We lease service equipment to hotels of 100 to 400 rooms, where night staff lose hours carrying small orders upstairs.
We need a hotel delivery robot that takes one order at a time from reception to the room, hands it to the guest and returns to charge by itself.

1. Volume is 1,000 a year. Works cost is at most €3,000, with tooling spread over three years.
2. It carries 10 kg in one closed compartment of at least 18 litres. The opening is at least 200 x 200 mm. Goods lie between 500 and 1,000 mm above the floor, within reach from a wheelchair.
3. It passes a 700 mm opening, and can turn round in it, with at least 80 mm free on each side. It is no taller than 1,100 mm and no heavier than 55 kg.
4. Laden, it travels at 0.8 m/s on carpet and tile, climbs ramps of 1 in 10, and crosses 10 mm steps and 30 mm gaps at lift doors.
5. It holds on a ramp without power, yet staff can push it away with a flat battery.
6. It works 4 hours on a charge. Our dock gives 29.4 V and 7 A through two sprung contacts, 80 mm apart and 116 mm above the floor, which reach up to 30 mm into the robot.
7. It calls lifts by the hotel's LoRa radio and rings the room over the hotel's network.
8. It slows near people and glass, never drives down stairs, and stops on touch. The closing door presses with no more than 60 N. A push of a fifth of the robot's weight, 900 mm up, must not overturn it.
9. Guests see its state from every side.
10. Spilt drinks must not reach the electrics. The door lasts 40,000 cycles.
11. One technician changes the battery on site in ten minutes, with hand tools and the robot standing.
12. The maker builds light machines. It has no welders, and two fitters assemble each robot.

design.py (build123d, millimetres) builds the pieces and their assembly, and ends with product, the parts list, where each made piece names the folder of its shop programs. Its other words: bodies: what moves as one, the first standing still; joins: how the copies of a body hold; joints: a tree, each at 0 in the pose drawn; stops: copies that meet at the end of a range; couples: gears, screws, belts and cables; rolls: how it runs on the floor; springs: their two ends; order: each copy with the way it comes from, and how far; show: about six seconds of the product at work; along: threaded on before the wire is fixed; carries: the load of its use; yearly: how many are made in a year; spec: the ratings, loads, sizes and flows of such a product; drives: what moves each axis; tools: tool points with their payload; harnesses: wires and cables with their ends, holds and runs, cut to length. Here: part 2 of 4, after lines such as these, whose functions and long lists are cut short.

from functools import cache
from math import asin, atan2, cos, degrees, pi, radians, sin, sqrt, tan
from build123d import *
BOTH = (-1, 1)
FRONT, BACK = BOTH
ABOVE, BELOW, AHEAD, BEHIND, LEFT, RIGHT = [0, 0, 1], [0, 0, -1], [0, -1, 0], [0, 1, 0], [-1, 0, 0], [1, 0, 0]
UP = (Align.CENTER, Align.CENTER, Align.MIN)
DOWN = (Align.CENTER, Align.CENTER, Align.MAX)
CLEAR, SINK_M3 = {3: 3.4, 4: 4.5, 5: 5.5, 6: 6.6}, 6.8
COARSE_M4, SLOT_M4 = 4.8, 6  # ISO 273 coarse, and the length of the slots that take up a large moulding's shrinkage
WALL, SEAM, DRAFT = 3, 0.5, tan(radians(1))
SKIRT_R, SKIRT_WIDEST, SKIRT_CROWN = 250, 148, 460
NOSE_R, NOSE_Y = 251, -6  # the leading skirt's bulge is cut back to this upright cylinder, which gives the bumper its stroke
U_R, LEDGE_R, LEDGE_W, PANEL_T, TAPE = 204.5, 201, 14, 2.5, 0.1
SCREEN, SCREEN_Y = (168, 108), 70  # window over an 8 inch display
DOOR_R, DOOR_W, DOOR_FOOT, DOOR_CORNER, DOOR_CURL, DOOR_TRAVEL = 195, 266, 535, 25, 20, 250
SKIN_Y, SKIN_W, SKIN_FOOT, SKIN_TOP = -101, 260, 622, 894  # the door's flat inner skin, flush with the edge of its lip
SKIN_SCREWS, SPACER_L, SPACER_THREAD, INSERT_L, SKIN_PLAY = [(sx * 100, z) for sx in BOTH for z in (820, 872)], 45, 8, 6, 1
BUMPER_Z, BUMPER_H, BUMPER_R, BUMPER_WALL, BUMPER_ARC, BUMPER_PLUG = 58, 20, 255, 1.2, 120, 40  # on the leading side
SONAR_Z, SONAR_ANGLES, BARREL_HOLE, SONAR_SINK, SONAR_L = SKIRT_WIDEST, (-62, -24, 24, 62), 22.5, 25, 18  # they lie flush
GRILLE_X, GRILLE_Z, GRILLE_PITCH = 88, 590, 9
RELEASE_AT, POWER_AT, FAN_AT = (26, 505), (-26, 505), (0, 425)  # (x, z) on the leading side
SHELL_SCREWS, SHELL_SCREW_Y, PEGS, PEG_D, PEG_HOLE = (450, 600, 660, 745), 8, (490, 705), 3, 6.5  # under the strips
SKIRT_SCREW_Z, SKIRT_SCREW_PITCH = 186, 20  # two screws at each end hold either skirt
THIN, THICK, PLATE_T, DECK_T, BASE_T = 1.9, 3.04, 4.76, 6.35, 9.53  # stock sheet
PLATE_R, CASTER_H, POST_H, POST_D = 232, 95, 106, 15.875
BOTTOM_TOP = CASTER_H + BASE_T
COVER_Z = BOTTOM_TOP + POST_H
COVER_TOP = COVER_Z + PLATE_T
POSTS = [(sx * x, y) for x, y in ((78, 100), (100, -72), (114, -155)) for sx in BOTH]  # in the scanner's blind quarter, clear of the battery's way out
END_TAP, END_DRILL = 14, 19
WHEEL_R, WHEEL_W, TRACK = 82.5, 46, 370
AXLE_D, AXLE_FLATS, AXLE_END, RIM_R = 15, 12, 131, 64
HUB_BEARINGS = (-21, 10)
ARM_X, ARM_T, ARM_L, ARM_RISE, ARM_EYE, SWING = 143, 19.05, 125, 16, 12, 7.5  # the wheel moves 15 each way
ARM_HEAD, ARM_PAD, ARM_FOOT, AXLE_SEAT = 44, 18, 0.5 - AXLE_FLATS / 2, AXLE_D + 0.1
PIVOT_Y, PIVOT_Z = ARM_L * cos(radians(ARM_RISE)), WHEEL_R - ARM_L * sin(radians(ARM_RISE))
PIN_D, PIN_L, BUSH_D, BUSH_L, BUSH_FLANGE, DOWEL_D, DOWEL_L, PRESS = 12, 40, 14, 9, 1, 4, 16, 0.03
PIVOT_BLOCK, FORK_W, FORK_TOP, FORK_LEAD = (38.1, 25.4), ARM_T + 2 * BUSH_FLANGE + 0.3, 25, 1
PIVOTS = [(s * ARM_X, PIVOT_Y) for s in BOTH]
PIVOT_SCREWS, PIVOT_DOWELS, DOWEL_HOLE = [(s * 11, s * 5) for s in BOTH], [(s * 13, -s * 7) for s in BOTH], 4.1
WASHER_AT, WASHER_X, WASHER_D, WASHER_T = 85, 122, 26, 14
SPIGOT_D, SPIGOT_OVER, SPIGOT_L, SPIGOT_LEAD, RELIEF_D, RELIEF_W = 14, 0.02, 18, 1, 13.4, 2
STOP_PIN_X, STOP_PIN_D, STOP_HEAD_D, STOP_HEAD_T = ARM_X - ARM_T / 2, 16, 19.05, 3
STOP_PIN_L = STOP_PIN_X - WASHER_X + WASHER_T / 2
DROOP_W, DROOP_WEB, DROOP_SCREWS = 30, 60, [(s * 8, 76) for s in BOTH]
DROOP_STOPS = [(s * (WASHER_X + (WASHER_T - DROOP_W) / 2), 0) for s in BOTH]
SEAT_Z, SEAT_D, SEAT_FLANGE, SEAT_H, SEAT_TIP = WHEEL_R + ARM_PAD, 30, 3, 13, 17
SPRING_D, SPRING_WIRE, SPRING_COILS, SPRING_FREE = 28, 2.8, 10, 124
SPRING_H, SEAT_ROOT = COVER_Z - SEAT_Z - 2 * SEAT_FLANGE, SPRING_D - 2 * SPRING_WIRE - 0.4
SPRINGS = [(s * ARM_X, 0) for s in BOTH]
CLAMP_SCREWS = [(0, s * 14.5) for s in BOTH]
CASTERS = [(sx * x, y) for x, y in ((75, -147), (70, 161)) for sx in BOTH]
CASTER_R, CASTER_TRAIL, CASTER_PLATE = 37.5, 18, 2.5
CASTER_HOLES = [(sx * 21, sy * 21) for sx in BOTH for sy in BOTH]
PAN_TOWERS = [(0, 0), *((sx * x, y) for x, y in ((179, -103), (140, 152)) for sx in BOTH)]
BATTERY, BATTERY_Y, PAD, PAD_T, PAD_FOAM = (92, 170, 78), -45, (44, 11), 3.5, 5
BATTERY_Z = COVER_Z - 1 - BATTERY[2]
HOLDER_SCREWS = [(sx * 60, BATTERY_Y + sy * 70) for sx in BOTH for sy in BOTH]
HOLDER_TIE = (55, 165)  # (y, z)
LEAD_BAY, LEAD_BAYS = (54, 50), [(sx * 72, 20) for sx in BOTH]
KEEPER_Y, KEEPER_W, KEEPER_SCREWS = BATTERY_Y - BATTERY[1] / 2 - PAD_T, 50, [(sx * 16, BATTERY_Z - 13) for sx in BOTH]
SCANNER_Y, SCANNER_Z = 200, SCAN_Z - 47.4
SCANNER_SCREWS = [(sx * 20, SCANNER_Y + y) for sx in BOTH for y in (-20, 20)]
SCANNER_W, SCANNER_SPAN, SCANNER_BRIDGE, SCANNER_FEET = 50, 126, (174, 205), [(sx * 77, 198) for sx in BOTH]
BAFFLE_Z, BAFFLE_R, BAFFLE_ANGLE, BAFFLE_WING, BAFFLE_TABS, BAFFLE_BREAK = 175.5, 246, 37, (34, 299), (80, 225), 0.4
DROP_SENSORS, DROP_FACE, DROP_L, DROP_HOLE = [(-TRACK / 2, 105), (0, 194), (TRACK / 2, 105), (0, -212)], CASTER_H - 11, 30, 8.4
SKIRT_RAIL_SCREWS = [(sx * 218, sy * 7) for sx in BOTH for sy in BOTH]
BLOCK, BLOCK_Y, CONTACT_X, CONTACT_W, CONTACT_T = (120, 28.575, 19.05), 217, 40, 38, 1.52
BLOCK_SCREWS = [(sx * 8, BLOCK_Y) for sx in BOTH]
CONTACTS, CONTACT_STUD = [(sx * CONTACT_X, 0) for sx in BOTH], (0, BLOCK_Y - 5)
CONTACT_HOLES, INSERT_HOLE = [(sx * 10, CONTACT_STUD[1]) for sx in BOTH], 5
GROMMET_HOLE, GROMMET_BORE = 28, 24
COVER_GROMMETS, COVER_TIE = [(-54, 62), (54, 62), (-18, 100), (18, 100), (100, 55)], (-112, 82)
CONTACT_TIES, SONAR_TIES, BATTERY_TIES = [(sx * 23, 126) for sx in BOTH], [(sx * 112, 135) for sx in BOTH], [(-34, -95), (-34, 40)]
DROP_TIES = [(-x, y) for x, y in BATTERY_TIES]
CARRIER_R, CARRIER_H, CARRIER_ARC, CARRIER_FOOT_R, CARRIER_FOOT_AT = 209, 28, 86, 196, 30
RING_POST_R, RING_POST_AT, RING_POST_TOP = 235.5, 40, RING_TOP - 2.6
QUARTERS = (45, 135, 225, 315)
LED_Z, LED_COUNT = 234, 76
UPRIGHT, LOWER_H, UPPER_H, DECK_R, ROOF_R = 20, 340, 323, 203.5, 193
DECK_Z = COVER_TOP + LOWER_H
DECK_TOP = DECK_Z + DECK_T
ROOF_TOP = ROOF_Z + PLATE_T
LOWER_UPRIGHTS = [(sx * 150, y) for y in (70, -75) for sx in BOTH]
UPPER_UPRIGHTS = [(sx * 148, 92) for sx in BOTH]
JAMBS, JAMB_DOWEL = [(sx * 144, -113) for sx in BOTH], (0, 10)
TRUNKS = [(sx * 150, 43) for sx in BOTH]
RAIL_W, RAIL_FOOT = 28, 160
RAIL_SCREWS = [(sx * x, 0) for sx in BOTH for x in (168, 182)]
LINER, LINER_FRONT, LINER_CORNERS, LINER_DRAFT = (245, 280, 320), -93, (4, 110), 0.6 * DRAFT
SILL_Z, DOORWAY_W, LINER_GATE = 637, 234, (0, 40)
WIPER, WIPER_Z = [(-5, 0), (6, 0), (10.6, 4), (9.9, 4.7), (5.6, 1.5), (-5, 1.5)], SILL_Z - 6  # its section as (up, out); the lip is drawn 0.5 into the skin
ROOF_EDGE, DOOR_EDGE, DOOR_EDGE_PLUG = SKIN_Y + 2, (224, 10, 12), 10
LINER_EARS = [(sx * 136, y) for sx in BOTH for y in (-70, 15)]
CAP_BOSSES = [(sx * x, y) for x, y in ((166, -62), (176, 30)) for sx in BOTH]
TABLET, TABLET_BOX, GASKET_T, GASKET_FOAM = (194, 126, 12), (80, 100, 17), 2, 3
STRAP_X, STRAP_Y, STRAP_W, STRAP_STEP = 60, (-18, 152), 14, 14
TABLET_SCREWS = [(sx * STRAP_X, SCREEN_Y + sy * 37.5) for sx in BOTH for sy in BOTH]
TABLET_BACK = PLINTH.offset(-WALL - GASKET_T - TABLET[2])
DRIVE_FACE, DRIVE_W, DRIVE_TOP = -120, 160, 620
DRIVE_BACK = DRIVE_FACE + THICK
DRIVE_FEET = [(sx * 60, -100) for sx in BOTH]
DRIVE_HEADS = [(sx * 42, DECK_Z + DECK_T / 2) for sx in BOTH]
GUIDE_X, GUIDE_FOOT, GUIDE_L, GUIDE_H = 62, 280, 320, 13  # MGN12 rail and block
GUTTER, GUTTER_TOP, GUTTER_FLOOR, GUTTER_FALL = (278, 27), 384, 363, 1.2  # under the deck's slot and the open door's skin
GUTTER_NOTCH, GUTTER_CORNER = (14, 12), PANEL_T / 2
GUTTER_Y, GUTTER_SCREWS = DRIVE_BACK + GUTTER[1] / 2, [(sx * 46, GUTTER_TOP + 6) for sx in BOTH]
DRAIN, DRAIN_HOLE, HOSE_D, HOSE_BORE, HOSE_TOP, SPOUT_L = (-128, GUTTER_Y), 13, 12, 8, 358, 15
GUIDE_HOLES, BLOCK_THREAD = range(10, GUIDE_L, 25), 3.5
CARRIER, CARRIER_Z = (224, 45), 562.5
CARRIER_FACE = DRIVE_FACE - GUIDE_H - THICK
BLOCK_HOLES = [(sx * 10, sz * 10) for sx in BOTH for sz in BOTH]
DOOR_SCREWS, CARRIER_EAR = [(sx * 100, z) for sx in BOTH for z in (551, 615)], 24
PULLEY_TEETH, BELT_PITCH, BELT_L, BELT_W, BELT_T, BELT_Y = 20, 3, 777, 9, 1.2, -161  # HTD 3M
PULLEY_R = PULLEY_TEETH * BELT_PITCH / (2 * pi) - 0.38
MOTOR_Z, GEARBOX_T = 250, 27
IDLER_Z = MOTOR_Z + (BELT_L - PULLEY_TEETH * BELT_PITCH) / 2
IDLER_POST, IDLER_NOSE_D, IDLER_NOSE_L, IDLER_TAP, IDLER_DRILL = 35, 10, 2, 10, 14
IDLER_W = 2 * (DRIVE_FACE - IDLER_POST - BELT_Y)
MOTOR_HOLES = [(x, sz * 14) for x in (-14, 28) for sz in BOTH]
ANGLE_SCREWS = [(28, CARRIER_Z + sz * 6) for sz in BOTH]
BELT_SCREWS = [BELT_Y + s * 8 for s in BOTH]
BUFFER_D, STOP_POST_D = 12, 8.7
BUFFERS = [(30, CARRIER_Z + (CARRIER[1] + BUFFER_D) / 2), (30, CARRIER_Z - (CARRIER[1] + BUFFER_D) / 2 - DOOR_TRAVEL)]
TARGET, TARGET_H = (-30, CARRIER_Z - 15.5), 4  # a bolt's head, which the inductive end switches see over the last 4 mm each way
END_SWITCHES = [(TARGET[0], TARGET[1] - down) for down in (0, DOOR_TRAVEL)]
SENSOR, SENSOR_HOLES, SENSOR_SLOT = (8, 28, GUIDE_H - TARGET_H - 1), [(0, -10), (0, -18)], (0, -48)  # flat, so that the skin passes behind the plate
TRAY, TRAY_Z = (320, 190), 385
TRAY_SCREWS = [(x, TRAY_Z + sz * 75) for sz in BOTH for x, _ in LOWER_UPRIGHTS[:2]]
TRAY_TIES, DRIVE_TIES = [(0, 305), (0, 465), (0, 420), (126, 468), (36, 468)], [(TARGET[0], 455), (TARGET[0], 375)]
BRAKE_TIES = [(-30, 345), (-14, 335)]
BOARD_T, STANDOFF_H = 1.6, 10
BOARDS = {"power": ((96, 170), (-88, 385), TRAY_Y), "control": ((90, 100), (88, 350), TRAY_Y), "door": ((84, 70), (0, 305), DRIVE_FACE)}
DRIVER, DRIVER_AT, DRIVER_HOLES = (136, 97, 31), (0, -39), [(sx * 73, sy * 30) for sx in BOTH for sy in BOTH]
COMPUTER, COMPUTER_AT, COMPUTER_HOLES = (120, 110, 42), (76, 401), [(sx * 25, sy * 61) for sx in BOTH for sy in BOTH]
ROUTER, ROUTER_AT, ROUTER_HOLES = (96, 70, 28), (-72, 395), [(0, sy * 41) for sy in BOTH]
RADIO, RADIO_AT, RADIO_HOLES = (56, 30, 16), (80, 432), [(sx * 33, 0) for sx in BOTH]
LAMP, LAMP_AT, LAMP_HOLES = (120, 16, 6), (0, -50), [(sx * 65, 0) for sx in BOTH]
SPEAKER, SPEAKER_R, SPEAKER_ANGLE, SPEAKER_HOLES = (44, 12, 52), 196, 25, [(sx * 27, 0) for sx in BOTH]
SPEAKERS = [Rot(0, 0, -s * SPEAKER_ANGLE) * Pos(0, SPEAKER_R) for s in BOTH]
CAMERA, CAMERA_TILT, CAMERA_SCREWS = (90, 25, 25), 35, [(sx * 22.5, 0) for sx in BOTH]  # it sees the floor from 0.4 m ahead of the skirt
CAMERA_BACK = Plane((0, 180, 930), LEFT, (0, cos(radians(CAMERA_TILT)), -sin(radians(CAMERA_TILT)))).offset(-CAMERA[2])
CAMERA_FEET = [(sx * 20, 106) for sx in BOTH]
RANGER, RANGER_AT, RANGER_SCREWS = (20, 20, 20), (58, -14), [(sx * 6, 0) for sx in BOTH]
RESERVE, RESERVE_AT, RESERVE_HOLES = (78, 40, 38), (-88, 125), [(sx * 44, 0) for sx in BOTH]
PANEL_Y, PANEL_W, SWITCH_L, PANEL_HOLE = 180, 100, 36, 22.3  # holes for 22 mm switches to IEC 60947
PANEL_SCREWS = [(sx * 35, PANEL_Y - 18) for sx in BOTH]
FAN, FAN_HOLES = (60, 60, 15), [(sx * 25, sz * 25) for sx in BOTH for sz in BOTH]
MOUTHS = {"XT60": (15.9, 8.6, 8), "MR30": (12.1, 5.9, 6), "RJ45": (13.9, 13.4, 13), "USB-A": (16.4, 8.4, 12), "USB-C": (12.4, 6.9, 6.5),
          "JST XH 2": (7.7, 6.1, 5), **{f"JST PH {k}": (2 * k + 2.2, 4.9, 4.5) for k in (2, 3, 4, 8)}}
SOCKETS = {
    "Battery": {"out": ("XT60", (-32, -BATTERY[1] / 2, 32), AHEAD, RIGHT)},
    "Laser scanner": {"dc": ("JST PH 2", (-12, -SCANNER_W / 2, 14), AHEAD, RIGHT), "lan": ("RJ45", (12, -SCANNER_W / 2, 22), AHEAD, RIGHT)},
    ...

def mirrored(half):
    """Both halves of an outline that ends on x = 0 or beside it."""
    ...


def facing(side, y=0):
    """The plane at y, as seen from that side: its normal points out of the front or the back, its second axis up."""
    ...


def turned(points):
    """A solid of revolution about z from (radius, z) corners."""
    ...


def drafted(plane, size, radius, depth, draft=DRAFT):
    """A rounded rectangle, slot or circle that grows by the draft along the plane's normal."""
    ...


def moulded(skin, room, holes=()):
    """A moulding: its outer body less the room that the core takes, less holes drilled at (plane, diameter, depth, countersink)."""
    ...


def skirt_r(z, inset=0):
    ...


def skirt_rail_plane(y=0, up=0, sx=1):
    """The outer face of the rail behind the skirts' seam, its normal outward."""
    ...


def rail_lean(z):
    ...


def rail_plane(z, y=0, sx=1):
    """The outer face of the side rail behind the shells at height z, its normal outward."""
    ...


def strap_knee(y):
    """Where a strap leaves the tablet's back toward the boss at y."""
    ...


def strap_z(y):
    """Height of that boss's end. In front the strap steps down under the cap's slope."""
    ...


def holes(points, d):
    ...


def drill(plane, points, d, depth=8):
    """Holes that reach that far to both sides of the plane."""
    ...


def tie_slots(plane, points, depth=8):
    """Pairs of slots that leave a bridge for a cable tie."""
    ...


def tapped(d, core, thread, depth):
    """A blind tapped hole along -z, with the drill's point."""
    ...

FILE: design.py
def bent(plane, corners, t):
    """Section of a bent sheet, inside radius t. One face runs through the corners, and the metal lies to their left."""
    line = [Vector(c) for c in corners]
    ways = [(b - a).normalized() for a, b in zip(line, line[1:])]
    left = [Vector(-w.Y, w.X) for w in (ways[0], *ways, ways[-1])]
    other = [c + (a + b) * (t / (1 + a.dot(b))) for c, a, b in zip(line, left, left[1:])]
    with BuildSketch(plane) as s:
        Polygon(*line, *reversed(other), align=None)
        for k in range(1, len(line) - 1):
            outside, inside = (line[k], other[k]) if ways[k - 1].cross(ways[k]).Z > 0 else (other[k], line[k])
            fillet(s.vertices().sort_by_distance(inside)[0], t)
            fillet(s.vertices().sort_by_distance(outside)[0], 2 * t)
    return s.sketch


def spread(centres, offsets):
    return [(x + u, y + v) for x, y in centres for u, v in offsets]


def carrier_feet():
    return [(CARRIER_FOOT_R * cos(a), CARRIER_FOOT_R * sin(a)) for q in QUARTERS for s in BOTH for a in [radians(q + s * CARRIER_FOOT_AT)]]


def make_bottom_plate():
    with BuildPart() as p:
        with BuildSketch():
            Circle(PLATE_R)
            with GridLocations(TRACK + 44, 0, 2, 1):
                RectangleRounded(100, 2 * WHEEL_R + 20, 6, mode=Mode.SUBTRACT)
            with GridLocations(220, 0, 2, 1):
                RectangleRounded(130, ARM_HEAD + 18, 12, mode=Mode.SUBTRACT)
            with Locations((0, 40)), GridLocations(2 * ARM_X + 17, 0, 2, 1):  # the arms rise here
                RectangleRounded(40, 84, 5, mode=Mode.SUBTRACT)
            with Locations(*LEAD_BAYS):  # the motor leads swing here, clear of the edges
                RectangleRounded(*LEAD_BAY, 12, mode=Mode.SUBTRACT)
            with Locations((0, 91)):  # lightens the leading casters
                RectangleRounded(116, 44, 12, mode=Mode.SUBTRACT)
            holes(POSTS + spread(PIVOTS, PIVOT_SCREWS), CLEAR[6])
            holes(spread(PIVOTS, PIVOT_DOWELS), DOWEL_HOLE)
            holes(DROP_SENSORS, DROP_HOLE)
            holes(spread(CONTACT_TIES + BATTERY_TIES + DROP_TIES, [(-6, 0), (6, 0)]) + spread(SONAR_TIES, [(0, -6), (0, 6)]), CLEAR[5])
            holes(spread(CASTERS, CASTER_HOLES), 5)
            holes([DRAIN], DRAIN_HOLE)
            holes(PAN_TOWERS + SCANNER_FEET + BLOCK_SCREWS + spread(DROOP_STOPS, DROOP_SCREWS), 4)
        extrude(amount=BASE_T)
    return p.part


def make_cover_plate():
    with BuildPart() as p:
        with BuildSketch():
            Circle(PLATE_R)
            holes(POSTS + LOWER_UPRIGHTS, CLEAR[6])
            holes(SPRINGS, 5)
            holes(COVER_GROMMETS, GROMMET_HOLE)
            holes([DRAIN], DRAIN_HOLE)
            holes(carrier_feet() + SKIRT_RAIL_SCREWS + baffle_screws(), 4)
            holes(HOLDER_SCREWS + DRIVE_FEET + spread([DRIVER_AT], DRIVER_HOLES), 4)
            with Locations((0, 165)), GridLocations(16, 0, 5, 1):  # cooling air rises here
                SlotOverall(30, 8, rotation=90, mode=Mode.SUBTRACT)
        extrude(amount=PLATE_T)
        tie_slots(Plane.XY, [COVER_TIE])
    return p.part


def make_post():
    with BuildPart() as p:
        with BuildSketch():
            RegularPolygon(POST_D / 2, 6, major_radius=False)
        extrude(amount=POST_H)
        with Locations(Pos(0, 0, POST_H), Rot(180, 0, 0)):
            add(tapped(6, 5, END_TAP, END_DRILL), mode=Mode.SUBTRACT)
    return p.part


def on_arm(along, swing=0):
    """(y, z) of the point that far from the pivot toward the axle."""
    rise = radians(ARM_RISE + swing)
    return PIVOT_Y - along * cos(rise), PIVOT_Z + along * sin(rise)


def arm_bores():
    """Place about the axle and size of the bores for the pivot pin and the stop pin."""
    return [((y, z - WHEEL_R), d) for (y, z), d in ((on_arm(0), PIN_D - PRESS), (on_arm(WASHER_AT), SPIGOT_D - PRESS))]


def arm_blank(stock=0):
    """The trailing arm lying flat, its origin on the axle, with stock to mill in the axle's seat."""
    (eye, _), (stop, _) = arm_bores()
    half, rim = ARM_HEAD / 2, lambda angle: Vector(eye) + Vector(ARM_EYE, 0).rotate(Axis.Z, angle)
    chin = (half + 2, stop[1] - SPIGOT_D)
    with BuildPart() as p:
        with BuildSketch() as s:
            with BuildLine():
                Polyline(rim(68), (half, ARM_PAD), (-half, ARM_PAD), (-half, ARM_FOOT), (chin[0], ARM_FOOT), chin, rim(-103))
                ThreePointArc(rim(-103), rim(0), rim(68))
            make_face()
            fillet(s.vertices().sort_by_distance(chin)[0], 10)
            with Locations((0, AXLE_FLATS / 2 - stock)):
                Rectangle(AXLE_SEAT - 2 * stock, 30, align=(Align.CENTER, Align.MAX), mode=Mode.SUBTRACT)
        extrude(amount=ARM_T, dir=ABOVE)
    return p.part


def make_wheel_bracket():
    with BuildPart() as p:
        add(arm_blank())
        for at, d in arm_bores():
            with Locations((*at, ARM_T)):
                CounterSinkHole(d / 2, d / 2 + 0.4, counter_sink_angle=90)
        with Locations(*[Pos(y, ARM_FOOT, ARM_T / 2) * Rot(90, 0, 0) for _, y in CLAMP_SCREWS]):
            add(tapped(6, 5, END_TAP, END_DRILL), mode=Mode.SUBTRACT)
        drill(facing(FRONT, ARM_PAD), [(0, ARM_T / 2)], 5, ARM_PAD)
    return p.part


def make_pivot_block():
    """The fork in which an arm swings, about its pin."""
    top = CASTER_H - PIVOT_Z
    with BuildPart() as p:
        with Locations((0, 0, -ARM_EYE)):
            Box(*PIVOT_BLOCK, top + ARM_EYE, align=UP)
            Box(FORK_W, PIVOT_BLOCK[1], FORK_TOP + ARM_EYE, align=UP, mode=Mode.SUBTRACT)
        chamfer(p.edges().filter_by(Axis.Y).group_by(Axis.Z)[0].sort_by(Axis.X)[1:3], FORK_LEAD)
        drill(Plane.YZ, [(0, 0)], BUSH_D, PIVOT_BLOCK[0])
        with Locations(*on_top(PIVOT_SCREWS, top)):
            add(tapped(6, 5, END_TAP, END_DRILL), mode=Mode.SUBTRACT)
        with Locations(*on_top(PIVOT_DOWELS, top)):
            add(tapped(DOWEL_D - PRESS, DOWEL_D - 0.2, DOWEL_L / 2 + 1, DOWEL_L / 2 + 4), mode=Mode.SUBTRACT)
    return p.part


def make_stop_pin():
    """Pressed into the arm up to its shoulder at z = 0; the head keeps the rubber washer on."""
    with BuildPart() as p:
        Cylinder(STOP_PIN_D / 2, STOP_PIN_L, align=DOWN)
        with Locations((0, 0, -STOP_PIN_L)):
            Cylinder(STOP_HEAD_D / 2, STOP_HEAD_T, align=DOWN)
        Cylinder(RELIEF_D / 2, RELIEF_W, align=UP)
        with Locations((0, 0, RELIEF_W)):
            Cylinder((SPIGOT_D + SPIGOT_OVER) / 2, SPIGOT_L - RELIEF_W, align=UP)
        chamfer(p.edges().sort_by(Axis.Z)[-1], SPIGOT_LEAD)
    return p.part


def make_droop_stop():
    """An arm's rubber washer lands on it when that wheel hangs."""
    y, z = on_arm(WASHER_AT, -SWING)
    shelf, foot = z - WASHER_D / 2, CASTER_H
    with BuildPart() as p:
        extrude(bent(Plane.YZ, [(DROOP_SCREWS[0][1] + 8, foot), (DROOP_WEB, foot), (DROOP_WEB, shelf), (y - 8, shelf)], THICK), amount=DROOP_W / 2, both=True)
        drill(Plane.XY.offset(foot), DROOP_SCREWS, CLEAR[4])
    return p.part


def make_axle_clamp():
    with BuildPart() as p:
        with BuildSketch():
            RectangleRounded(ARM_T - 0.25, ARM_HEAD, 3)
            holes(CLAMP_SCREWS, CLEAR[6])
        extrude(amount=BASE_T)
    return p.part


def tube(outer, inner, height):
    with BuildPart() as p:
        Cylinder(outer / 2, height, align=UP)
        Cylinder(inner / 2, height, align=UP, mode=Mode.SUBTRACT)
    return p.part


def make_spring_seat():
    """One is screwed to the arm and one under the cover plate; the cone leads the spring on."""
    bore = CLEAR[5] / 2
    return turned([(bore, 0), (SEAT_D / 2, 0), (SEAT_D / 2, SEAT_FLANGE), (SEAT_ROOT / 2, SEAT_FLANGE), (SEAT_ROOT / 2, 2 * SEAT_FLANGE), (SEAT_TIP / 2, SEAT_H), (bore, SEAT_H)])


def make_spring():
    return tube(SPRING_D, SPRING_D - 2 * SPRING_WIRE, SPRING_H)


def make_stop_washer():
    return tube(WASHER_D, 15, WASHER_T)


def make_battery_holder():
    half, depth, end, mouth = BATTERY[0] / 2 + 0.6, COVER_Z - BATTERY_Z, BATTERY[1] / 2, KEEPER_Y - BATTERY_Y
    with BuildPart() as p:
        extrude(bent(Plane.XZ, mirrored([(68, 0), (half, 0), (half, -depth)]), THIN), amount=end - 7, both=True)
        extrude(bent(Plane.YZ, [(end, 16 - depth), (end, -depth), (mouth, -depth), (mouth, -depth - 20)], THIN), amount=KEEPER_W / 2, both=True)
        drill(facing(FRONT, mouth), [(x, z - COVER_Z) for x, z in KEEPER_SCREWS], 4.2)
        with Locations(*[(s * (half + THIN / 2), HOLDER_TIE[0] - BATTERY_Y - 8, HOLDER_TIE[1] - COVER_Z) for s in BOTH]):
            Box(THIN, 40, 18)  # ears for the motor leads
        drill(Plane.XY, [(x, y - BATTERY_Y) for x, y in HOLDER_SCREWS + DRIVE_FEET], CLEAR[4])
        tie_slots(Plane.YZ, [(HOLDER_TIE[0] - BATTERY_Y, HOLDER_TIE[1] - COVER_Z)], 50)
    return p.part


def make_battery_keeper():
    """Only its pad presses on the battery, which slides out freely once the front skirt and this plate are off."""
    with BuildPart() as p:
        with BuildSketch():
            with Locations((0, BATTERY_Z - 2)):
                RectangleRounded(KEEPER_W, 36, 4)
            holes(KEEPER_SCREWS, CLEAR[3])
        extrude(amount=THIN)
    return p.part


def make_battery_pad():
    with BuildPart() as p:
        with BuildSketch():
            RectangleRounded(*PAD, 2)
        extrude(amount=PAD_FOAM)  # squeezed by 30 %
    return p.part


def make_scanner_bracket():
    """A bridge over the contact block. Its two screws lie at the plate's edge, and it slides out with the scanner on it."""
    (back, front), shelf = SCANNER_BRIDGE, SCANNER_Z - THIN
    half = [(-SCANNER_FEET[1][0] - 7, BOTTOM_TOP), (-SCANNER_SPAN / 2, BOTTOM_TOP), (-SCANNER_SPAN / 2, shelf)]
    with BuildPart() as p:
        extrude(bent(facing(FRONT, (back + front) / 2), mirrored(half), THIN), amount=(front - back) / 2, both=True)
        with Locations((0, SCANNER_Y, shelf)):
            Box(SCANNER_W, SCANNER_W, THIN, align=UP)
        drill(Plane.XY.offset(BOTTOM_TOP), SCANNER_FEET, CLEAR[4])
        drill(Plane.XY.offset(SCANNER_Z), SCANNER_SCREWS, CLEAR[3])
    return p.part


def baffle_section(s, along):
    """The plane across the baffle's left or right wall, that far from the scanner; its first axis points into the scanned room."""
    a = radians(BAFFLE_ANGLE)
    inward = Vector(s * sin(a), cos(a))
    return Plane(Vector(s * along * cos(a), SCANNER_Y - along * sin(a)) - inward * 3, inward, inward.cross(Vector(ABOVE)))


def baffle_screws():
    return [tuple(baffle_section(s, along).from_local_coords((-10, 0)))[:2] for s in BOTH for along in BAFFLE_TABS]


def baffle_blank():
    t, (start, end) = CONTACT_T, BAFFLE_WING
    wall = [(2 * t, BAFFLE_Z), (0, BAFFLE_Z), (0, COVER_Z - 3 * t)]
    near, far = (baffle_section(1, along).from_local_coords((t, 0)) for along in BAFFLE_WING)
    bridge = [tuple(baffle_section(1, start - 2).from_local_coords((inward, 0)))[:2] for inward in (-16, t)]
    with BuildPart() as p:
        with BuildSketch(Plane.XY.offset(BAFFLE_Z)):
            Polygon(*mirrored([*bridge, (near.X, near.Y), (far.X, far.Y), (SKIRT_R, far.Y), (SKIRT_R, SKIRT_R)]), align=None)
            with Locations((0, NOSE_Y)):
                Circle(BAFFLE_R, mode=Mode.INTERSECT)
            SlotCenterPoint((0, SKIRT_R), (0, SCANNER_Y), SCANNER_W - 2, mode=Mode.SUBTRACT)  # the scanner's head slides out here
        extrude(amount=t, dir=BELOW)
        for s in BOTH:
            extrude(bent(baffle_section(s, (start + end) / 2), wall, t), amount=(end - start) / 2, both=True)
            for along in BAFFLE_TABS:
                extrude(bent(baffle_section(s, along), [(0, COVER_Z - 4 * t), (0, COVER_Z), (-17, COVER_Z)], t), amount=11, both=True)
        drill(Plane.XY.offset(COVER_Z), baffle_screws(), CLEAR[4])
    return p.part


def make_scan_baffle():
    """Floor and walls of the scanner's slot, which keep fingers and litter from the wheels and wiring. The edge behind the slot's mouth is broken."""
    with BuildPart() as p:
        add(baffle_blank())
        with Locations((0, NOSE_Y, BAFFLE_Z)):
            add(turned([(BAFFLE_R - BAFFLE_BREAK - 1, 1), (BAFFLE_R + 1, -BAFFLE_BREAK - 1), (BAFFLE_R + 1, 1)]), mode=Mode.SUBTRACT)
    return p.part


def make_skirt_rail():
    face = [skirt_rail_plane(up=z - SKIRT_SCREW_Z).origin for z in (SKIRT_SCREW_Z - SKIRT_SCREW_PITCH / 2 - 6, COVER_Z)]
    with BuildPart() as p:
        extrude(bent(Plane.XZ, [*((v.X, v.Z) for v in face), (SKIRT_RAIL_SCREWS[-1][0] - 8, COVER_Z)], THICK), amount=RAIL_W / 2, both=True)
        drill(Plane.XY.offset(COVER_Z), SKIRT_RAIL_SCREWS[2:], CLEAR[4])
        for up in BOTH:  # a pair on each side of the seam, so that one piece serves left and right
            drill(skirt_rail_plane(up=up * SKIRT_SCREW_PITCH / 2), [(s * SHELL_SCREW_Y, 0) for s in BOTH], 3)
    return p.part

def make_contact_block():
    with BuildPart() as p:
        with Locations((0, BLOCK_Y)):
            Box(*BLOCK, align=UP)
        drill(Plane.XY, BLOCK_SCREWS, CLEAR[4], 25)
        drill(Plane.XY, spread(CONTACTS, CONTACT_HOLES), INSERT_HOLE, 25)
    return p.part


def make_charging_contact():
    """Its lug is clamped on a clinched stud, with only metal in the stack. Two screws, clear of the scanner, hold it to inserts in the block."""
    with BuildPart() as p:
        face = BLOCK_Y + BLOCK[1] / 2 + CONTACT_T
        extrude(bent(Plane.YZ, [(BLOCK_Y - 12, 0), (face, 0), (face, -16)], CONTACT_T), amount=CONTACT_W / 2, both=True)
        drill(Plane.XY, CONTACT_HOLES, CLEAR[4])
        drill(Plane.XY, [CONTACT_STUD], 4)
    return p.part


def carrier_r(h):
    return CARRIER_R - h * DRAFT


def make_led_carrier():
    """A quarter of the wall that the LED strip sticks to, with two posts that carry the light ring while a skirt is off."""
    inner = CARRIER_R - WALL
    with BuildPart() as p:
        add(Rot(0, 0, 180) * turned([(inner, 0), (CARRIER_R, 0), (carrier_r(CARRIER_H), CARRIER_H), (inner + CARRIER_H * DRAFT, CARRIER_H)]))
        for s in BOTH:
            split(bisect_by=Plane((0, 0, 0), z_dir=(sin(radians(CARRIER_ARC / 2)), s * cos(radians(CARRIER_ARC / 2)), -DRAFT)))
        with BuildSketch():
            with PolarLocations(CARRIER_FOOT_R, 2, -CARRIER_FOOT_AT, 4 * CARRIER_FOOT_AT):
                with Locations((8, 0)):
                    SlotOverall(30, 14)
                Circle(CLEAR[4] / 2, mode=Mode.SUBTRACT)
            Circle(inner + 1, mode=Mode.INTERSECT)
            with PolarLocations(inner + 1, 2, -RING_POST_AT, 4 * RING_POST_AT):
                Rectangle(RING_POST_R - inner - 0.5, 8, align=(Align.MIN, Align.CENTER))
        extrude(amount=WALL)
        high = RING_POST_TOP - COVER_TOP
        add([Rot(0, 0, s * RING_POST_AT) * drafted(Plane((RING_POST_R - 4, 0, high), RIGHT, BELOW), (8, 2), 0.5, high - 1, 0.7 * DRAFT) for s in BOTH])
    return p.part


# ---------------------------------------------------------------- frame and compartment
def upright_section():
    """20 x 20 profile with 6 mm T-slots."""
    with BuildSketch() as s:
        RectangleRounded(UPRIGHT, UPRIGHT, 1.5)
        with PolarLocations(0, 4):
            Polygon(*mirrored([(3.4, 4.5), (5.5, 6.6), (5.5, 8.2), (3.1, 8.2), (3.1, 11)]), align=None, mode=Mode.SUBTRACT)
        Circle(2.5, mode=Mode.SUBTRACT)
    return s.sketch


def jamb_section():
    """The right front post about its screw port: a cheek beside the door, a face behind the shell's edge, a groove for the door's skin, and a dowel port."""
    back, floor = SKIN_Y - JAMBS[1][1] + SKIN_PLAY, SKIN_W / 2 + 1 - JAMBS[1][0]
    front = back - WALL - 2 * SKIN_PLAY
    with BuildSketch() as s:
        Polygon((-23, -3), (-23, -5), (-8.5, -5), (-8.5, -10), (4, -13), (4.5, -11), (-6.5, -8.4), (-6.5, -5), (0, -5), (0, -3), align=None)
        Polygon((1, 0), (1, back - 1), (floor + 2, back - 1), (floor + 2, back + 1.5), (-20, back + 1.5), (-20, back), (floor, back), (floor, front), (-20, front),
                (-20, front - 2), (floor + 2, front - 2), (floor + 2, front), (-2, front), (-2, 0), align=None)
        Circle(5.2)
        with Locations(JAMB_DOWEL):
            Circle(3.8)
        Circle(2.5, mode=Mode.SUBTRACT)
        holes([JAMB_DOWEL], DOWEL_D + 0.15)
    return s.sketch


def profile(section, length):
    with BuildPart() as p:
        extrude(section, amount=length, dir=(0, 0, 1))
        for z in (0, length):
            drill(Plane.XY.offset(z), [(0, 0)], 6, END_TAP)
    return p.part


def make_lower_upright():
    return profile(upright_section(), LOWER_H)


def make_upper_upright():
    return profile(upright_section(), UPPER_H)


def make_door_jamb():
    return profile(jamb_section(), UPPER_H)


def speaker_screws():
    return [tuple((at * Pos(*h)).position)[:2] for at in SPEAKERS for h in SPEAKER_HOLES]


def deck_outline(r, front, notch):
    with BuildSketch() as s:
        Circle(r)
        with Locations((0, JAMBS[0][1] - 9)):
            Rectangle(500, 200, align=(Align.CENTER, Align.MAX), mode=Mode.SUBTRACT)
        with Locations((0, front)):
            RectangleRounded(notch, 200, 4, align=(Align.CENTER, Align.MAX), mode=Mode.SUBTRACT)
        holes(UPPER_UPRIGHTS + JAMBS, CLEAR[6])
        holes(TRUNKS, GROMMET_HOLE)
    return s.sketch


def make_deck():
    with BuildPart() as p:
        with BuildSketch():
            add(deck_outline(DECK_R, DRIVE_BACK, DRIVE_W + 12))
            with Locations((0, DRIVE_BACK)), GridLocations(GUIDE_X, 0, 3, 1):  # these pass the screws of the idler and the guide rails
                RectangleRounded(14, 9, 2, mode=Mode.SUBTRACT)
            with Locations((0, SKIN_Y - 0.5)):  # the door's skin sinks through this
                RectangleRounded(SKIN_W + 6, 7, 2, mode=Mode.SUBTRACT)
            holes(spread(JAMBS, [JAMB_DOWEL]), DOWEL_D - PRESS)
            holes(LOWER_UPRIGHTS, CLEAR[6])
            holes(RAIL_SCREWS, CLEAR[4])
            holes([LINER_GATE], 12)  # clears the liner's sprue mark
            holes(PANEL_SCREWS, 4)
            holes(speaker_screws() + spread([RESERVE_AT], RESERVE_HOLES), 3)
        extrude(amount=DECK_T)
        drill(facing(FRONT, DRIVE_BACK), [(x, DECK_T / 2) for x, _ in DRIVE_HEADS], 3, SKIN_Y - DRIVE_BACK)
    return p.part


def make_roof():
    with BuildPart() as p:
        with BuildSketch():
            add(deck_outline(ROOF_R, ROOF_EDGE, DOOR_W + 2))
            holes(CAP_BOSSES[::2], COARSE_M4)
            with Locations(*CAP_BOSSES[1::2]):
                SlotOverall(SLOT_M4, COARSE_M4, mode=Mode.SUBTRACT)
            holes(LINER_EARS, 3.9)
            holes(CAMERA_FEET, 4)
            holes(spread([LAMP_AT], LAMP_HOLES), 3)
            holes([LAMP_AT, (0, ROOF_EDGE + DOOR_EDGE[1] / 2 + DOOR_EDGE_PLUG)], 14)
        extrude(amount=PLATE_T)
    return p.part


def side_rail(z, end):
    """An angle on the deck's face at z that reaches to the height end, leaning as the shell does."""
    face = rail_plane(end)
    x = lambda h: face.origin.X - (h - end) * tan(radians(rail_lean(end)))
    corners = [(RAIL_FOOT, z), (x(z), z), (x(end), end)]
    mine = lambda h: min(z, end) < h < max(z, end)
    with BuildPart() as p:
        extrude(bent(Plane.XZ, corners if end > z else corners[::-1], THICK), amount=RAIL_W / 2, both=True)
        drill(Plane.XY.offset(z), RAIL_SCREWS[2:], CLEAR[4])
        for h in filter(mine, SHELL_SCREWS):
            drill(rail_plane(h), [(s * SHELL_SCREW_Y, 0) for s in BOTH], 3)
        for h in filter(mine, PEGS):
            drill(rail_plane(h), [(0, 0)], PEG_HOLE)
    return p.part


def make_upper_rail():
    return side_rail(DECK_TOP, SHELL_SCREWS[-1] + 10)


def make_lower_rail():
    return side_rail(DECK_Z, SHELL_SCREWS[0] - 10)


def liner_body(grow, z0, z1):
    with BuildPart() as p:
        for z in (z0, z1):
            more = grow + (z - WALL) * LINER_DRAFT
            with BuildSketch(Plane.XY.offset(z)) as s:
                with Locations((0, LINER_FRONT + LINER[1] / 2)):
                    Rectangle(LINER[0] + 2 * more, LINER[1] + 2 * more)
                fillet(s.vertices().group_by(Axis.Y)[0], LINER_CORNERS[0] + more)
                fillet(s.vertices().group_by(Axis.Y)[-1], LINER_CORNERS[1] + more)
        loft(ruled=True)
        fillet(p.edges().group_by(Axis.Z)[0], 3 + grow)
    return p.part


def doorway():
    with BuildPart() as p:
        with BuildSketch(facing(FRONT, LINER_FRONT + 10)) as s:
            Polygon(*mirrored([(DOORWAY_W / 2, SILL_Z - DECK_TOP), (DOORWAY_W / 2 + 2.8, UPPER_H + 10)]), align=None)
            fillet(s.vertices().group_by(Axis.Y)[0], 2)
        extrude(amount=80)
    return p.part


@cache
def liner_mould():
    with BuildPart() as skin:
        add(liner_body(WALL, 0, UPPER_H))
        add(doorway(), mode=Mode.SUBTRACT)
        with BuildSketch(Plane.XY.offset(UPPER_H)):
            with Locations(*{(0, y) for _, y in LINER_EARS}):
                SlotCenterToCenter(2 * LINER_EARS[-1][0], 14)
        extrude(amount=-WALL)
        with Locations(*[(x, y, UPPER_H) for x, y in LINER_EARS]):
            Cone(3.7, 4, 14, align=DOWN)
    with BuildPart() as room:
        add(liner_body(0, WALL, UPPER_H + 1))
        with Locations(*[(x, y, UPPER_H + 1) for x, y in LINER_EARS]):
            Cone(1.25, 1.4, 13, align=DOWN)
    return skin.part, room.part


def make_liner():
    return moulded(*liner_mould())


def make_sill_wiper():
    """Its lip presses on the door's skin, and sheds what is spilt at the sill into the liner's tub."""
    with BuildPart() as p:
        with BuildSketch(Plane.YZ):
            Polygon(*WIPER, align=None)
        extrude(amount=DOORWAY_W / 2, both=True)
    return p.part


def make_camera_bracket():
    top = CAMERA_BACK.from_local_coords((0, 8))
    knee = top.Y - (top.Z - ROOF_TOP) * tan(radians(CAMERA_TILT))
    with BuildPart() as p:
        extrude(bent(Plane.YZ, [(CAMERA_FEET[0][1] - 8, ROOF_TOP), (knee, ROOF_TOP), (top.Y, top.Z)], THIN), amount=29, both=True)
        drill(Plane.XY.offset(ROOF_TOP), CAMERA_FEET, CLEAR[4])
        with Locations(CAMERA_BACK.location * Pos(0, RANGER_AT[1])):  # an arm for the stair sensor
            Box(RANGER_AT[0] + RANGER[0] / 2 + 1, RANGER[1], THIN, align=(Align.MIN, Align.CENTER, Align.MAX))
        drill(CAMERA_BACK, CAMERA_SCREWS + spread([RANGER_AT], RANGER_SCREWS), CLEAR[3])
    return p.part


def make_tablet_strap():
    knees, low = [strap_knee(y) for y in STRAP_Y], strap_z(STRAP_Y[0])
    corners = [(STRAP_Y[1] + 6, knees[1].Z), (knees[1].Y, knees[1].Z), (knees[0].Y, knees[0].Z), (knees[0].Y, low), (STRAP_Y[0] - 6, low)]
    with BuildPart() as p:
        extrude(bent(Plane.YZ, corners, CONTACT_T), amount=STRAP_W / 2, both=True)
        drill(Plane.XY.offset(knees[0].Z), [(0, y) for y in STRAP_Y], CLEAR[3], 30)
        drill(TABLET_BACK, [(0, y) for _, y in TABLET_SCREWS[:2]], CLEAR[3])
    return p.part


def make_screen_gasket():
    with BuildPart() as p:
        with BuildSketch():
            RectangleRounded(TABLET[0] - 4, TABLET[1] - 2, 5)
            RectangleRounded(SCREEN[0] + 4, SCREEN[1] + 2, 2, mode=Mode.SUBTRACT)
        extrude(amount=GASKET_FOAM)  # squeezed by a third
    return p.part


def make_electronics_tray():
    with BuildPart() as p:
        with BuildSketch():
            with Locations((0, TRAY_Z)):
                RectangleRounded(*TRAY, 5)
            holes(TRAY_SCREWS, CLEAR[5])
            holes(board_holes("power") + board_holes("control") + unit_nuts() + spread([RADIO_AT], RADIO_HOLES), 4.2)
        extrude(amount=THICK)
        tie_slots(Plane.XY, TRAY_TIES + BRAKE_TIES)
    return p.part


def unit_nuts():
    return spread([COMPUTER_AT], COMPUTER_HOLES) + spread([ROUTER_AT], ROUTER_HOLES)


def make_switch_panel():
    with BuildPart() as p:
        extrude(bent(Plane.YZ, [(PANEL_Y, FAN_AT[1] - 36), (PANEL_Y, DECK_Z), (PANEL_Y - 30, DECK_Z)], THICK), amount=PANEL_W / 2, both=True)
        face = facing(FRONT, PANEL_Y)
        drill(face, [RELEASE_AT, POWER_AT], PANEL_HOLE)
        drill(face, [FAN_AT], FAN[0] - 3)
        drill(face, spread([FAN_AT], FAN_HOLES), 3)
        drill(Plane.XY.offset(DECK_Z), PANEL_SCREWS, CLEAR[4])
    return p.part


# ---------------------------------------------------------------- door drive
def guide_screws():
    return [(s * GUIDE_X, GUIDE_FOOT + h) for s in BOTH for h in GUIDE_HOLES[::3]]


def carrier_screws():
    return spread([(s * GUIDE_X, CARRIER_Z) for s in BOTH], BLOCK_HOLES)


def make_door_plate():
    with BuildPart() as p:
        extrude(bent(Plane.YZ, [(DRIVE_FACE, DRIVE_TOP), (DRIVE_FACE, COVER_TOP), (DRIVE_FACE + 29, COVER_TOP)], THICK), amount=DRIVE_W / 2, both=True)
        fillet(p.edges().filter_by(Axis.Y).group_by(Axis.Z)[-1], 10)
        face = facing(FRONT, DRIVE_FACE)
        drill(face, guide_screws() + spread([(0, MOTOR_Z)], MOTOR_HOLES) + spread(END_SWITCHES, SENSOR_HOLES), 3)
        drill(face, GUTTER_SCREWS, 4)
        drill(face, BUFFERS, STOP_POST_D)
        drill(face, DRIVE_HEADS, CLEAR[3])
        drill(face, board_holes("door"), 4.2)
        drill(Plane.XY.offset(COVER_TOP), DRIVE_FEET, CLEAR[4])
        tie_slots(face, DRIVE_TIES)
        with BuildSketch(face):  # the idler slides here to tension the belt
            with Locations((0, IDLER_Z)):
                SlotCenterToCenter(5, CLEAR[5], rotation=90)
            with Locations(*spread(END_SWITCHES, [SENSOR_SLOT])):  # the end switches' cables pass here
                SlotOverall(34, 12, rotation=90)
        extrude(amount=-THICK, mode=Mode.SUBTRACT)
    return p.part


def make_idler_post():
    """Its broad foot bridges the tensioning slot, and its nose bears on the bearing's sleeve alone."""
    with BuildPart() as p:
        with BuildSketch():
            RegularPolygon(POST_D / 2, 6, major_radius=False)
        extrude(amount=IDLER_POST - IDLER_NOSE_L)
        Cylinder(IDLER_NOSE_D / 2, IDLER_POST, align=UP)
        with Locations(Pos(0, 0, IDLER_POST), Rot(180, 0, 0)):
            add(tapped(5, 4.2, IDLER_TAP, IDLER_DRILL), mode=Mode.SUBTRACT)
    return p.part


def make_door_carrier():
    with BuildPart() as p:
        with BuildSketch():
            with Locations((0, CARRIER_Z)):
                RectangleRounded(*CARRIER, 4)
                with GridLocations(CARRIER[0] - CARRIER_EAR, 0, 2, 1):
                    RectangleRounded(CARRIER_EAR, DOOR_SCREWS[-1][1] + 9 - CARRIER_Z, 4, align=(Align.CENTER, Align.MIN))
            holes(carrier_screws(), CLEAR[3])
            holes(DOOR_SCREWS, 5.4)
            holes([TARGET], CLEAR[6])
            holes(ANGLE_SCREWS, 3)
            holes(DRIVE_HEADS, 8)  # a driver reaches the plate's top screws through these
        extrude(amount=THICK)
    return p.part


def make_belt_angle():
    x = PULLEY_R + BELT_T
    with BuildPart() as p:
        extrude(bent(Plane.XY, [(35, CARRIER_FACE), (x, CARRIER_FACE), (x, BELT_Y - 14)], THIN), amount=12, both=True)
        drill(facing(FRONT, CARRIER_FACE), [(u, z - CARRIER_Z) for u, z in ANGLE_SCREWS], CLEAR[3])
        drill(Plane.YZ.offset(x), [(y, 0) for y in BELT_SCREWS], CLEAR[3])
    return p.part


def make_belt_clamp():
    with BuildPart() as p:
        with BuildSketch():
            RectangleRounded(28, 24, 3)
            holes([(y - BELT_Y, 0) for y in BELT_SCREWS], 3)
        extrude(amount=THICK)
    return p.part


def gutter_body(inset):
    """The trough, falling toward its spout. Its back is notched for the guide rails' screws and the end switch's cable."""
    corner = GUTTER_CORNER + PANEL_T - inset
    with BuildPart() as p:
        for down in (0, 28):
            less = inset + down * DRAFT
            with BuildSketch(Plane.XY.offset(GUTTER_TOP - down)) as s:
                with Locations((0, GUTTER_Y)):
                    Rectangle(*[v - 2 * less for v in GUTTER])
                with Locations(*[(x, DRIVE_BACK) for x in (-GUIDE_X, TARGET[0], GUIDE_X)]):
                    Rectangle(*[v + 2 * less for v in GUTTER_NOTCH], mode=Mode.SUBTRACT)
                fillet(s.vertices().group_by(Axis.Y)[1], GUTTER_CORNER + less)
                for row in (0, -1):
                    fillet(s.vertices().group_by(Axis.Y)[row], corner + (40 - down) * DRAFT)
        loft(ruled=True)
        split(bisect_by=Plane((0, 0, GUTTER_FLOOR + inset), z_dir=(-tan(radians(GUTTER_FALL)), 0, 1)))
        fillet(p.faces().sort_by(Axis.Z)[0].edges(), corner)
    return p.part


def gutter_ears():
    return [drafted(Plane((x, DRIVE_BACK + PANEL_T / 2, GUTTER_TOP)), (11, PANEL_T - 0.04), 0.5, 12, -0.55 * DRAFT) for x, _ in GUTTER_SCREWS]


@cache
def gutter_mould():
    """It catches what passes the wiper, roofs the door board, and drains through a hose to the floor."""
    tip, r = HOSE_TOP - SPOUT_L, HOSE_BORE / 2
    with BuildPart() as skin:
        add([gutter_body(0), *gutter_ears()])
        add(Pos(*DRAIN) * turned([(0, tip), (r, tip), (r + 0.4, GUTTER_FLOOR), (0, GUTTER_FLOOR)]))
    with BuildPart() as room:
        add(gutter_body(PANEL_T))
        add(Pos(*DRAIN) * turned([(0, tip - 1), (r - 1.4, tip - 1), (r - 1.1, GUTTER_FLOOR + 2), (0, GUTTER_FLOOR + 2)]))
    return skin.part, room.part, [(Plane(at), CLEAR[4], 5, 0) for at in on_wall(BACK, GUTTER_SCREWS, DRIVE_BACK + PANEL_T)]


def make_gutter():
    return moulded(*gutter_mould())


# ---------------------------------------------------------------- boards
def board_corners(name):
    w, h = BOARDS[name][0]
    return [(sx * (w / 2 - 5), k * (h / 2 - 5)) for sx in BOTH for k in ((-1, 0, 1) if h > 150 else BOTH)]


def board_holes(name):
    return spread([BOARDS[name][1]], board_corners(name))


def board(name):
    with BuildPart() as p:
        with BuildSketch():
            RectangleRounded(*BOARDS[name][0], 2)
            holes(board_corners(name), 3.2)
        extrude(amount=BOARD_T)
    return p.part


def make_power_board():
    return board("power")


def make_control_board():
    return board("control")


def make_door_board():
    return board("door")


# ---------------------------------------------------------------- bought units
def make_hub_stator():
    """Axle, spider and 27 wound teeth. The hub motor's pieces lie along z, outward, about the tyre's middle."""
    end, shoulder = AXLE_END - TRACK / 2, ARM_X + ARM_T / 2 - TRACK / 2
    r = AXLE_D / 2
    with BuildPart() as p:
        add(turned([(0, end), (r - 0.6, end), (r, end + 0.6), (r, shoulder), (10, shoulder), (10, HUB_BEARINGS[0]), (r, HUB_BEARINGS[0]), (r, -12), (10, -12),
                    (10, -11), (40, -11), (40, 12), (36, 12), (36, -8), (10, -8), (10, HUB_BEARINGS[1]), (r, HUB_BEARINGS[1]), (r, 19), (0, 19)]))
        with PolarLocations(46.5, 27):
            Box(15, 8, 24)
        with Locations(*[(0, s * (AXLE_FLATS / 2 + 2), shoulder) for s in BOTH]):
            Box(20, 4, 50, align=DOWN, mode=Mode.SUBTRACT)
    return p.part


def make_hub_brake():
    """Coil, springs and armature on the stator's spider; without current they press on the rotor's side cover."""
    return turned([(10.5, -8), (35.5, -8), (35.5, 15.8), (23, 15.8), (23, 9), (10.5, 9)])


def make_hub_rotor():
    """Rim, side covers and 30 magnets."""
    with BuildPart() as p:
        add(turned([(16, -22), (RIM_R, -22), (RIM_R, 22), (56, 22), (52, 20), (24, 20), (20, 22), (0, 22), (0, 20), (16, 20), (16, 10), (20, 10), (22, 16),
                    (58, 16), (58, -18), (22, -18), (20, -12), (16, -12)]))
        with PolarLocations(56.6, 30):
            Box(3.4, 10, 24)
    return p.part


def make_tyre():
    with BuildPart() as p:
        Cylinder(WHEEL_R, WHEEL_W)
        fillet(p.edges().filter_by(GeomType.CIRCLE), 12)
        Cylinder(RIM_R, WHEEL_W, mode=Mode.SUBTRACT)
        with Locations((0, 0, -7), (0, 0, 5)):
            add(tube(2 * WHEEL_R + 2, 2 * WHEEL_R - 4, 2), mode=Mode.SUBTRACT)
    return p.part


def make_caster_plate():
    with BuildPart() as p:
        with BuildSketch(Plane.XY.offset(CASTER_H)):
            RectangleRounded(56, 56, 6)
            holes(CASTER_HOLES, CLEAR[5])
        extrude(amount=-CASTER_PLATE)
        add(Pos(0, 0, CASTER_H - 1) * turned([(0, 0), (18, 0), (18, -7), (5, -7), (5, -14.2), (9, -14.2), (9, -16), (0, -16)]))
    return p.part


def make_caster_fork():
    crown = CASTER_H - 8.1
    with BuildPart() as p:
        with BuildSketch(Plane.YZ):
            Polygon((-16, crown - 1), (-CASTER_TRAIL - 8, CASTER_R), (-CASTER_TRAIL + 7, CASTER_R - 4), (12, crown - 8), (12, crown - 1), align=None)
            with Locations((-CASTER_TRAIL, CASTER_R)):
                Circle(8.2)
        extrude(amount=15, both=True)
        Box(24.4, 100, crown - 7, align=UP, mode=Mode.SUBTRACT)
        with Locations((0, 0, crown)):
            Cylinder(19, 7, align=DOWN)
            Cylinder(5.05, 7, align=DOWN, mode=Mode.SUBTRACT)
        with Locations((0, -CASTER_TRAIL, CASTER_R)):
            Cylinder(3, 33, rotation=(0, 90, 0))
    return p.part


def make_caster_wheel():
    with BuildPart() as p:
        Cylinder(CASTER_R, 24)
        fillet(p.edges().filter_by(GeomType.CIRCLE), 6)
        Cylinder(3.05, 24, mode=Mode.SUBTRACT)
        with Locations((0, 0, -12), (0, 0, 7)):
            add(tube(2 * CASTER_R - 19, 18, 5), mode=Mode.SUBTRACT)
    return p.part


def make_battery():
    with BuildPart() as p:
        Box(*BATTERY, align=UP)
        fillet(p.edges(), 4)
        with BuildSketch(Plane.XY.offset(BATTERY[2] - 30)), Locations((10, -BATTERY[1] / 2)):  # its pull strap
            RectangleRounded(56, 50, 16)
            RectangleRounded(53, 47, 14.5, mode=Mode.SUBTRACT)
        extrude(amount=15)
        cut_sockets("Battery")
    return p.part


def make_scanner():
    with BuildPart() as p:
        Box(SCANNER_W, SCANNER_W, 35, align=UP)
        fillet(p.edges().filter_by(Axis.Z), 4)
        add(turned([(0, 35), (23, 35), (20, 60), (21.5, 60), (21.5, 68), (19.5, 70), (0, 70)]))
        drill(Plane.XY, [(x, y - SCANNER_Y) for x, y in SCANNER_SCREWS], 3, 8)
        cut_sockets("Laser scanner")
    return p.part


def make_sonar():
    with BuildPart() as p:
        add(turned([(0, -SONAR_L), (10, -SONAR_L), (11, 2 - SONAR_L), (11, 11 - SONAR_SINK / 2), (SONAR_SINK / 2 - 0.2, -0.2), (8, -0.2), (8, -0.7), (0, -0.7)]))
        cut_sockets("Sonar")
    return p.part


def make_bumper():
    """A hollow switching rubber profile with plugged ends, on the leading skirt. Its socket, which passes through the wall, lies on +y."""
    with BuildPart() as p:
        for inset, mode in ((0, Mode.ADD), (BUMPER_WALL, Mode.SUBTRACT)):
            foot, top, arc = BUMPER_Z - BUMPER_H / 2 + inset, BUMPER_Z + BUMPER_H / 2 - inset, BUMPER_ARC - inset
            with BuildSketch(Plane.YZ.rotated((0, 0, BUMPER_PLUG - arc / 2))) as s:
                with BuildLine():
                    back = ThreePointArc(*[(skirt_r(z) + 0.03 + inset, z) for z in (foot, BUMPER_Z, top)])
                    Polyline(back @ 1, (BUMPER_R - inset, top - 2), (BUMPER_R - inset, foot + 2), back @ 0)
                make_face()
                fillet(s.vertices().group_by(Axis.X)[-1], 6 - inset)
            revolve(revolution_arc=arc, mode=mode)
            if not inset:
                with Locations(Plane(SOCKETS["Bumper"]["out"][1], z_dir=BEHIND)):
                    Cylinder(5.2, 9, align=UP)
        cut_sockets("Bumper")
    return p.part


def make_door_edge():
    """A switching rubber profile that hangs under the roof's edge, where the rising door would press a hand."""
    with BuildPart() as p:
        Box(*DOOR_EDGE, align=DOWN)
        fillet(p.edges().filter_by(Axis.X).group_by(Axis.Z)[0], 4.5)
        with Locations((0, DOOR_EDGE_PLUG - 1)):
            Box(20, 18, 6, align=DOWN)
        cut_sockets("Door edge")
    return p.part


def make_drop_sensor():
    return turned([(0, 0), (4, 0), (4, DROP_L - 4), (2.5, DROP_L), (0, DROP_L)])


def make_stair_sensor():
    with BuildPart() as p:
        Box(*RANGER, align=UP)
        fillet(p.edges().filter_by(Axis.Z), 2)
        drill(Plane.XY.offset(RANGER[2]), [(0, s * 4) for s in BOTH], 6, 1)
        drill(Plane.XY, RANGER_SCREWS, 3, 6)
        cut_sockets("Stair sensor")
    return p.part


def make_end_switch():
    """About its sensing spot; the cable leaves toward -y."""
    with BuildPart() as p:
        with Locations((0, SENSOR[0] / 2)):
            Box(*SENSOR, align=(Align.CENTER, Align.MAX, Align.MIN))
        with Locations(*on_top(SENSOR_HOLES, SENSOR[2])):
            CounterBoreHole(1.6, 3, SENSOR[2] / 2)
    return p.part


def cut_sockets(unit):
    for kind, at, out, row in SOCKETS.get(unit, {}).values():
        w, h, depth = MOUTHS[kind]
        with Locations(Plane(at, row, out)):
            Box(w, h, depth, align=DOWN, mode=Mode.SUBTRACT)
            Box(w - 4, 1, depth, align=DOWN)  # its row of contacts


def cased(size, flange_holes, d, unit=None, fins=0, aerials=()):
    """A boxed unit standing on z = 0, with a mounting flange, cooling fins on top, and aerials along y."""
    with BuildPart() as p:
        Box(*size, align=UP)
        fillet(p.edges().filter_by(Axis.Z), 3)
        reach = [2 * max(abs(h[k]) for h in flange_holes) + 10 for k in (0, 1)]
        Box(*reach, 2, align=UP)
        drill(Plane.XY, flange_holes, CLEAR[d])
        if fins:
            with Locations((0, 0, size[2])), GridLocations((size[0] - 12) / fins, 0, fins, 1):
                Box(4, size[1] - 44, 10, mode=Mode.SUBTRACT)
        cut_sockets(unit)
        for x in aerials:
            add(Pos(x, size[1] / 2, size[2] / 2 + 1) * Rot(-90, 0, 0) * turned([(0, -1), (4.5, -1), (4.5, 14), (3, 78), (0, 80)]))
    return p.part


def make_speaker():
    with BuildPart() as p:
        add(cased(SPEAKER, SPEAKER_HOLES, 3))
        with Locations((0, SPEAKER[1] / 2, GRILLE_Z - DECK_TOP)):
            Cone(4, 14, 3, rotation=(-90, 0, 0), align=DOWN, mode=Mode.SUBTRACT)
    return p.part


def make_tablet():
    with BuildPart() as p:
        Box(*TABLET, align=UP)
        fillet(p.edges().filter_by(Axis.Z), 6)
        Box(*TABLET_BOX, align=DOWN)
        cut_sockets("Tablet")
        drill(Plane.XY, [(x, y - SCREEN_Y) for x, y in TABLET_SCREWS], 3, 6)
    return p.part


def make_depth_camera():
    with BuildPart() as p:
        Box(*CAMERA, align=UP)
        fillet(p.edges().filter_by(Axis.Z), 8)
        drill(Plane.XY.offset(CAMERA[2]), [(x, 0) for x in (-30, -10, 18, 32)], 9, 1)
        drill(Plane.XY, CAMERA_SCREWS, 3, 7)
        cut_sockets("Depth camera")
    return p.part


def panel_switch(head):
    return turned([(0, -SWITCH_L), (10, -SWITCH_L), (10, -16), (11, -16), (11, 0), (15, 0), *head])


def make_stop_button():
    return panel_switch([(15, 5), (9, 5), (9, 9), (20, 9), (20, 13), (15, 17), (0, 18)])


def make_release_button():
    with BuildPart() as p:
        add(panel_switch([(15, 13), (11, 13), (11, 15), (0, 15)]))
        with Locations((0, 0, 15)):
            Box(2, 9, 12, align=DOWN, mode=Mode.SUBTRACT)  # the keyhole
    return p.part


def make_power_switch():
    with BuildPart() as p:
        add(panel_switch([(15, 13), (12, 13), (12, 16), (0, 16)]))
        with Locations((0, 0, 15)):
            Box(6, 22, 10, align=UP)
    return p.part


def make_fan():
    with BuildPart() as p:
        with BuildSketch():
            RectangleRounded(*FAN[:2], 4)
            Circle(FAN[0] / 2 - 1.5, mode=Mode.SUBTRACT)
            Circle(12)
            holes(FAN_HOLES, CLEAR[3])
        extrude(amount=FAN[2])
        with Locations((0, 0, FAN[2] / 2)), PolarLocations(20, 7):
            Box(17.6, 1, 13, rotation=(45, 0, 0))
    return p.part

def make_led_strip():
    h = LED_Z - COVER_TOP
    with BuildPart() as p:
        add(turned([(carrier_r(h + s * 5) + out, s * 5) for out, s in ((0.03, -1), (0.6, -1), (0.6, 1), (0.03, 1))]))
        with PolarLocations(carrier_r(h) + 1.2, LED_COUNT, 180 / LED_COUNT):
            Box(1.6, 5, 5)
        with Locations((-CARRIER_R, 0)):
            Box(10, 2, 12, mode=Mode.SUBTRACT)
    return p.part


def make_guide_rail():
    with BuildPart() as p:
        with BuildSketch(Plane.XZ):
            Polygon(*mirrored([(6, 0), (6, 4.5), (5, 5.5), (6, 6.5), (6, 8)]), align=None)
        extrude(amount=GUIDE_L, dir=(0, 1, 0))
        with Locations(*[(0, h, 8) for h in GUIDE_HOLES]):
            CounterBoreHole(1.75, 3, 4.5)
    return p.part


def make_guide_block():
    with BuildPart() as p:
        with Locations((0, 0, GUIDE_H)):
            Box(27, 45.4, 10, align=DOWN)
        with BuildSketch(Plane.XZ):
            Polygon(*mirrored([(6.05, 0), (6.05, 4.5), (5.05, 5.5), (6.05, 6.5), (6.05, 8.05)]), align=None)
        extrude(amount=25, both=True, mode=Mode.SUBTRACT)
        drill(Plane.XY.offset(GUIDE_H), BLOCK_HOLES, 3, BLOCK_THREAD)
    return p.part


def make_door_motor():
    """Worm gearbox and motor can, about the output shaft."""
    with BuildPart() as p:
        with Locations((9, 0)):
            Box(58, 40, GEARBOX_T, align=UP)
        fillet(p.edges().filter_by(Axis.Z), 4)
        with Locations((38, 0, 16)):
            Cylinder(15.5, 57, rotation=(0, 90, 0), align=UP)
        drill(Plane.XY, MOTOR_HOLES, CLEAR[3], 30)
        drill(Plane.XY.offset(GEARBOX_T), [(0, 0)], 8.06, 20)
    return p.part


def make_door_motor_shaft():
    with BuildPart() as p:
        Cylinder(4, 39.9)
        with Locations((-4, 0, 1)):
            Box(2, 8, 20, align=UP, mode=Mode.SUBTRACT)
    return p.part


def pulley(bore):
    with BuildPart() as p:
        with BuildSketch():
            Circle(PULLEY_R)
            with PolarLocations(PULLEY_R - 0.3, PULLEY_TEETH, 180 / PULLEY_TEETH):
                Circle(0.9, mode=Mode.SUBTRACT)
        extrude(amount=BELT_W / 2 + 0.25, both=True)
        with Locations(*[(0, 0, s * (BELT_W / 2 + 0.75)) for s in BOTH]):
            Cylinder(PULLEY_R + 3, 1)
        Cylinder(bore / 2, 20, mode=Mode.SUBTRACT)
    return p.part


def make_door_pulley():
    with BuildPart() as p:
        add(pulley(8))
        add(Pos(0, 0, -12.75) * tube(18, 8, 7))
        with Locations((0, 0, -9.25)):
            Cylinder(1.5, 10, rotation=(0, -90, 0), align=UP, mode=Mode.SUBTRACT)
    return p.part


def make_idler_bearing():
    return turned([(r, z) for z, r in mirrored([(IDLER_W / 2, 2.55), (IDLER_W / 2, 6), (5.8, 6), (5.8, 5)])])
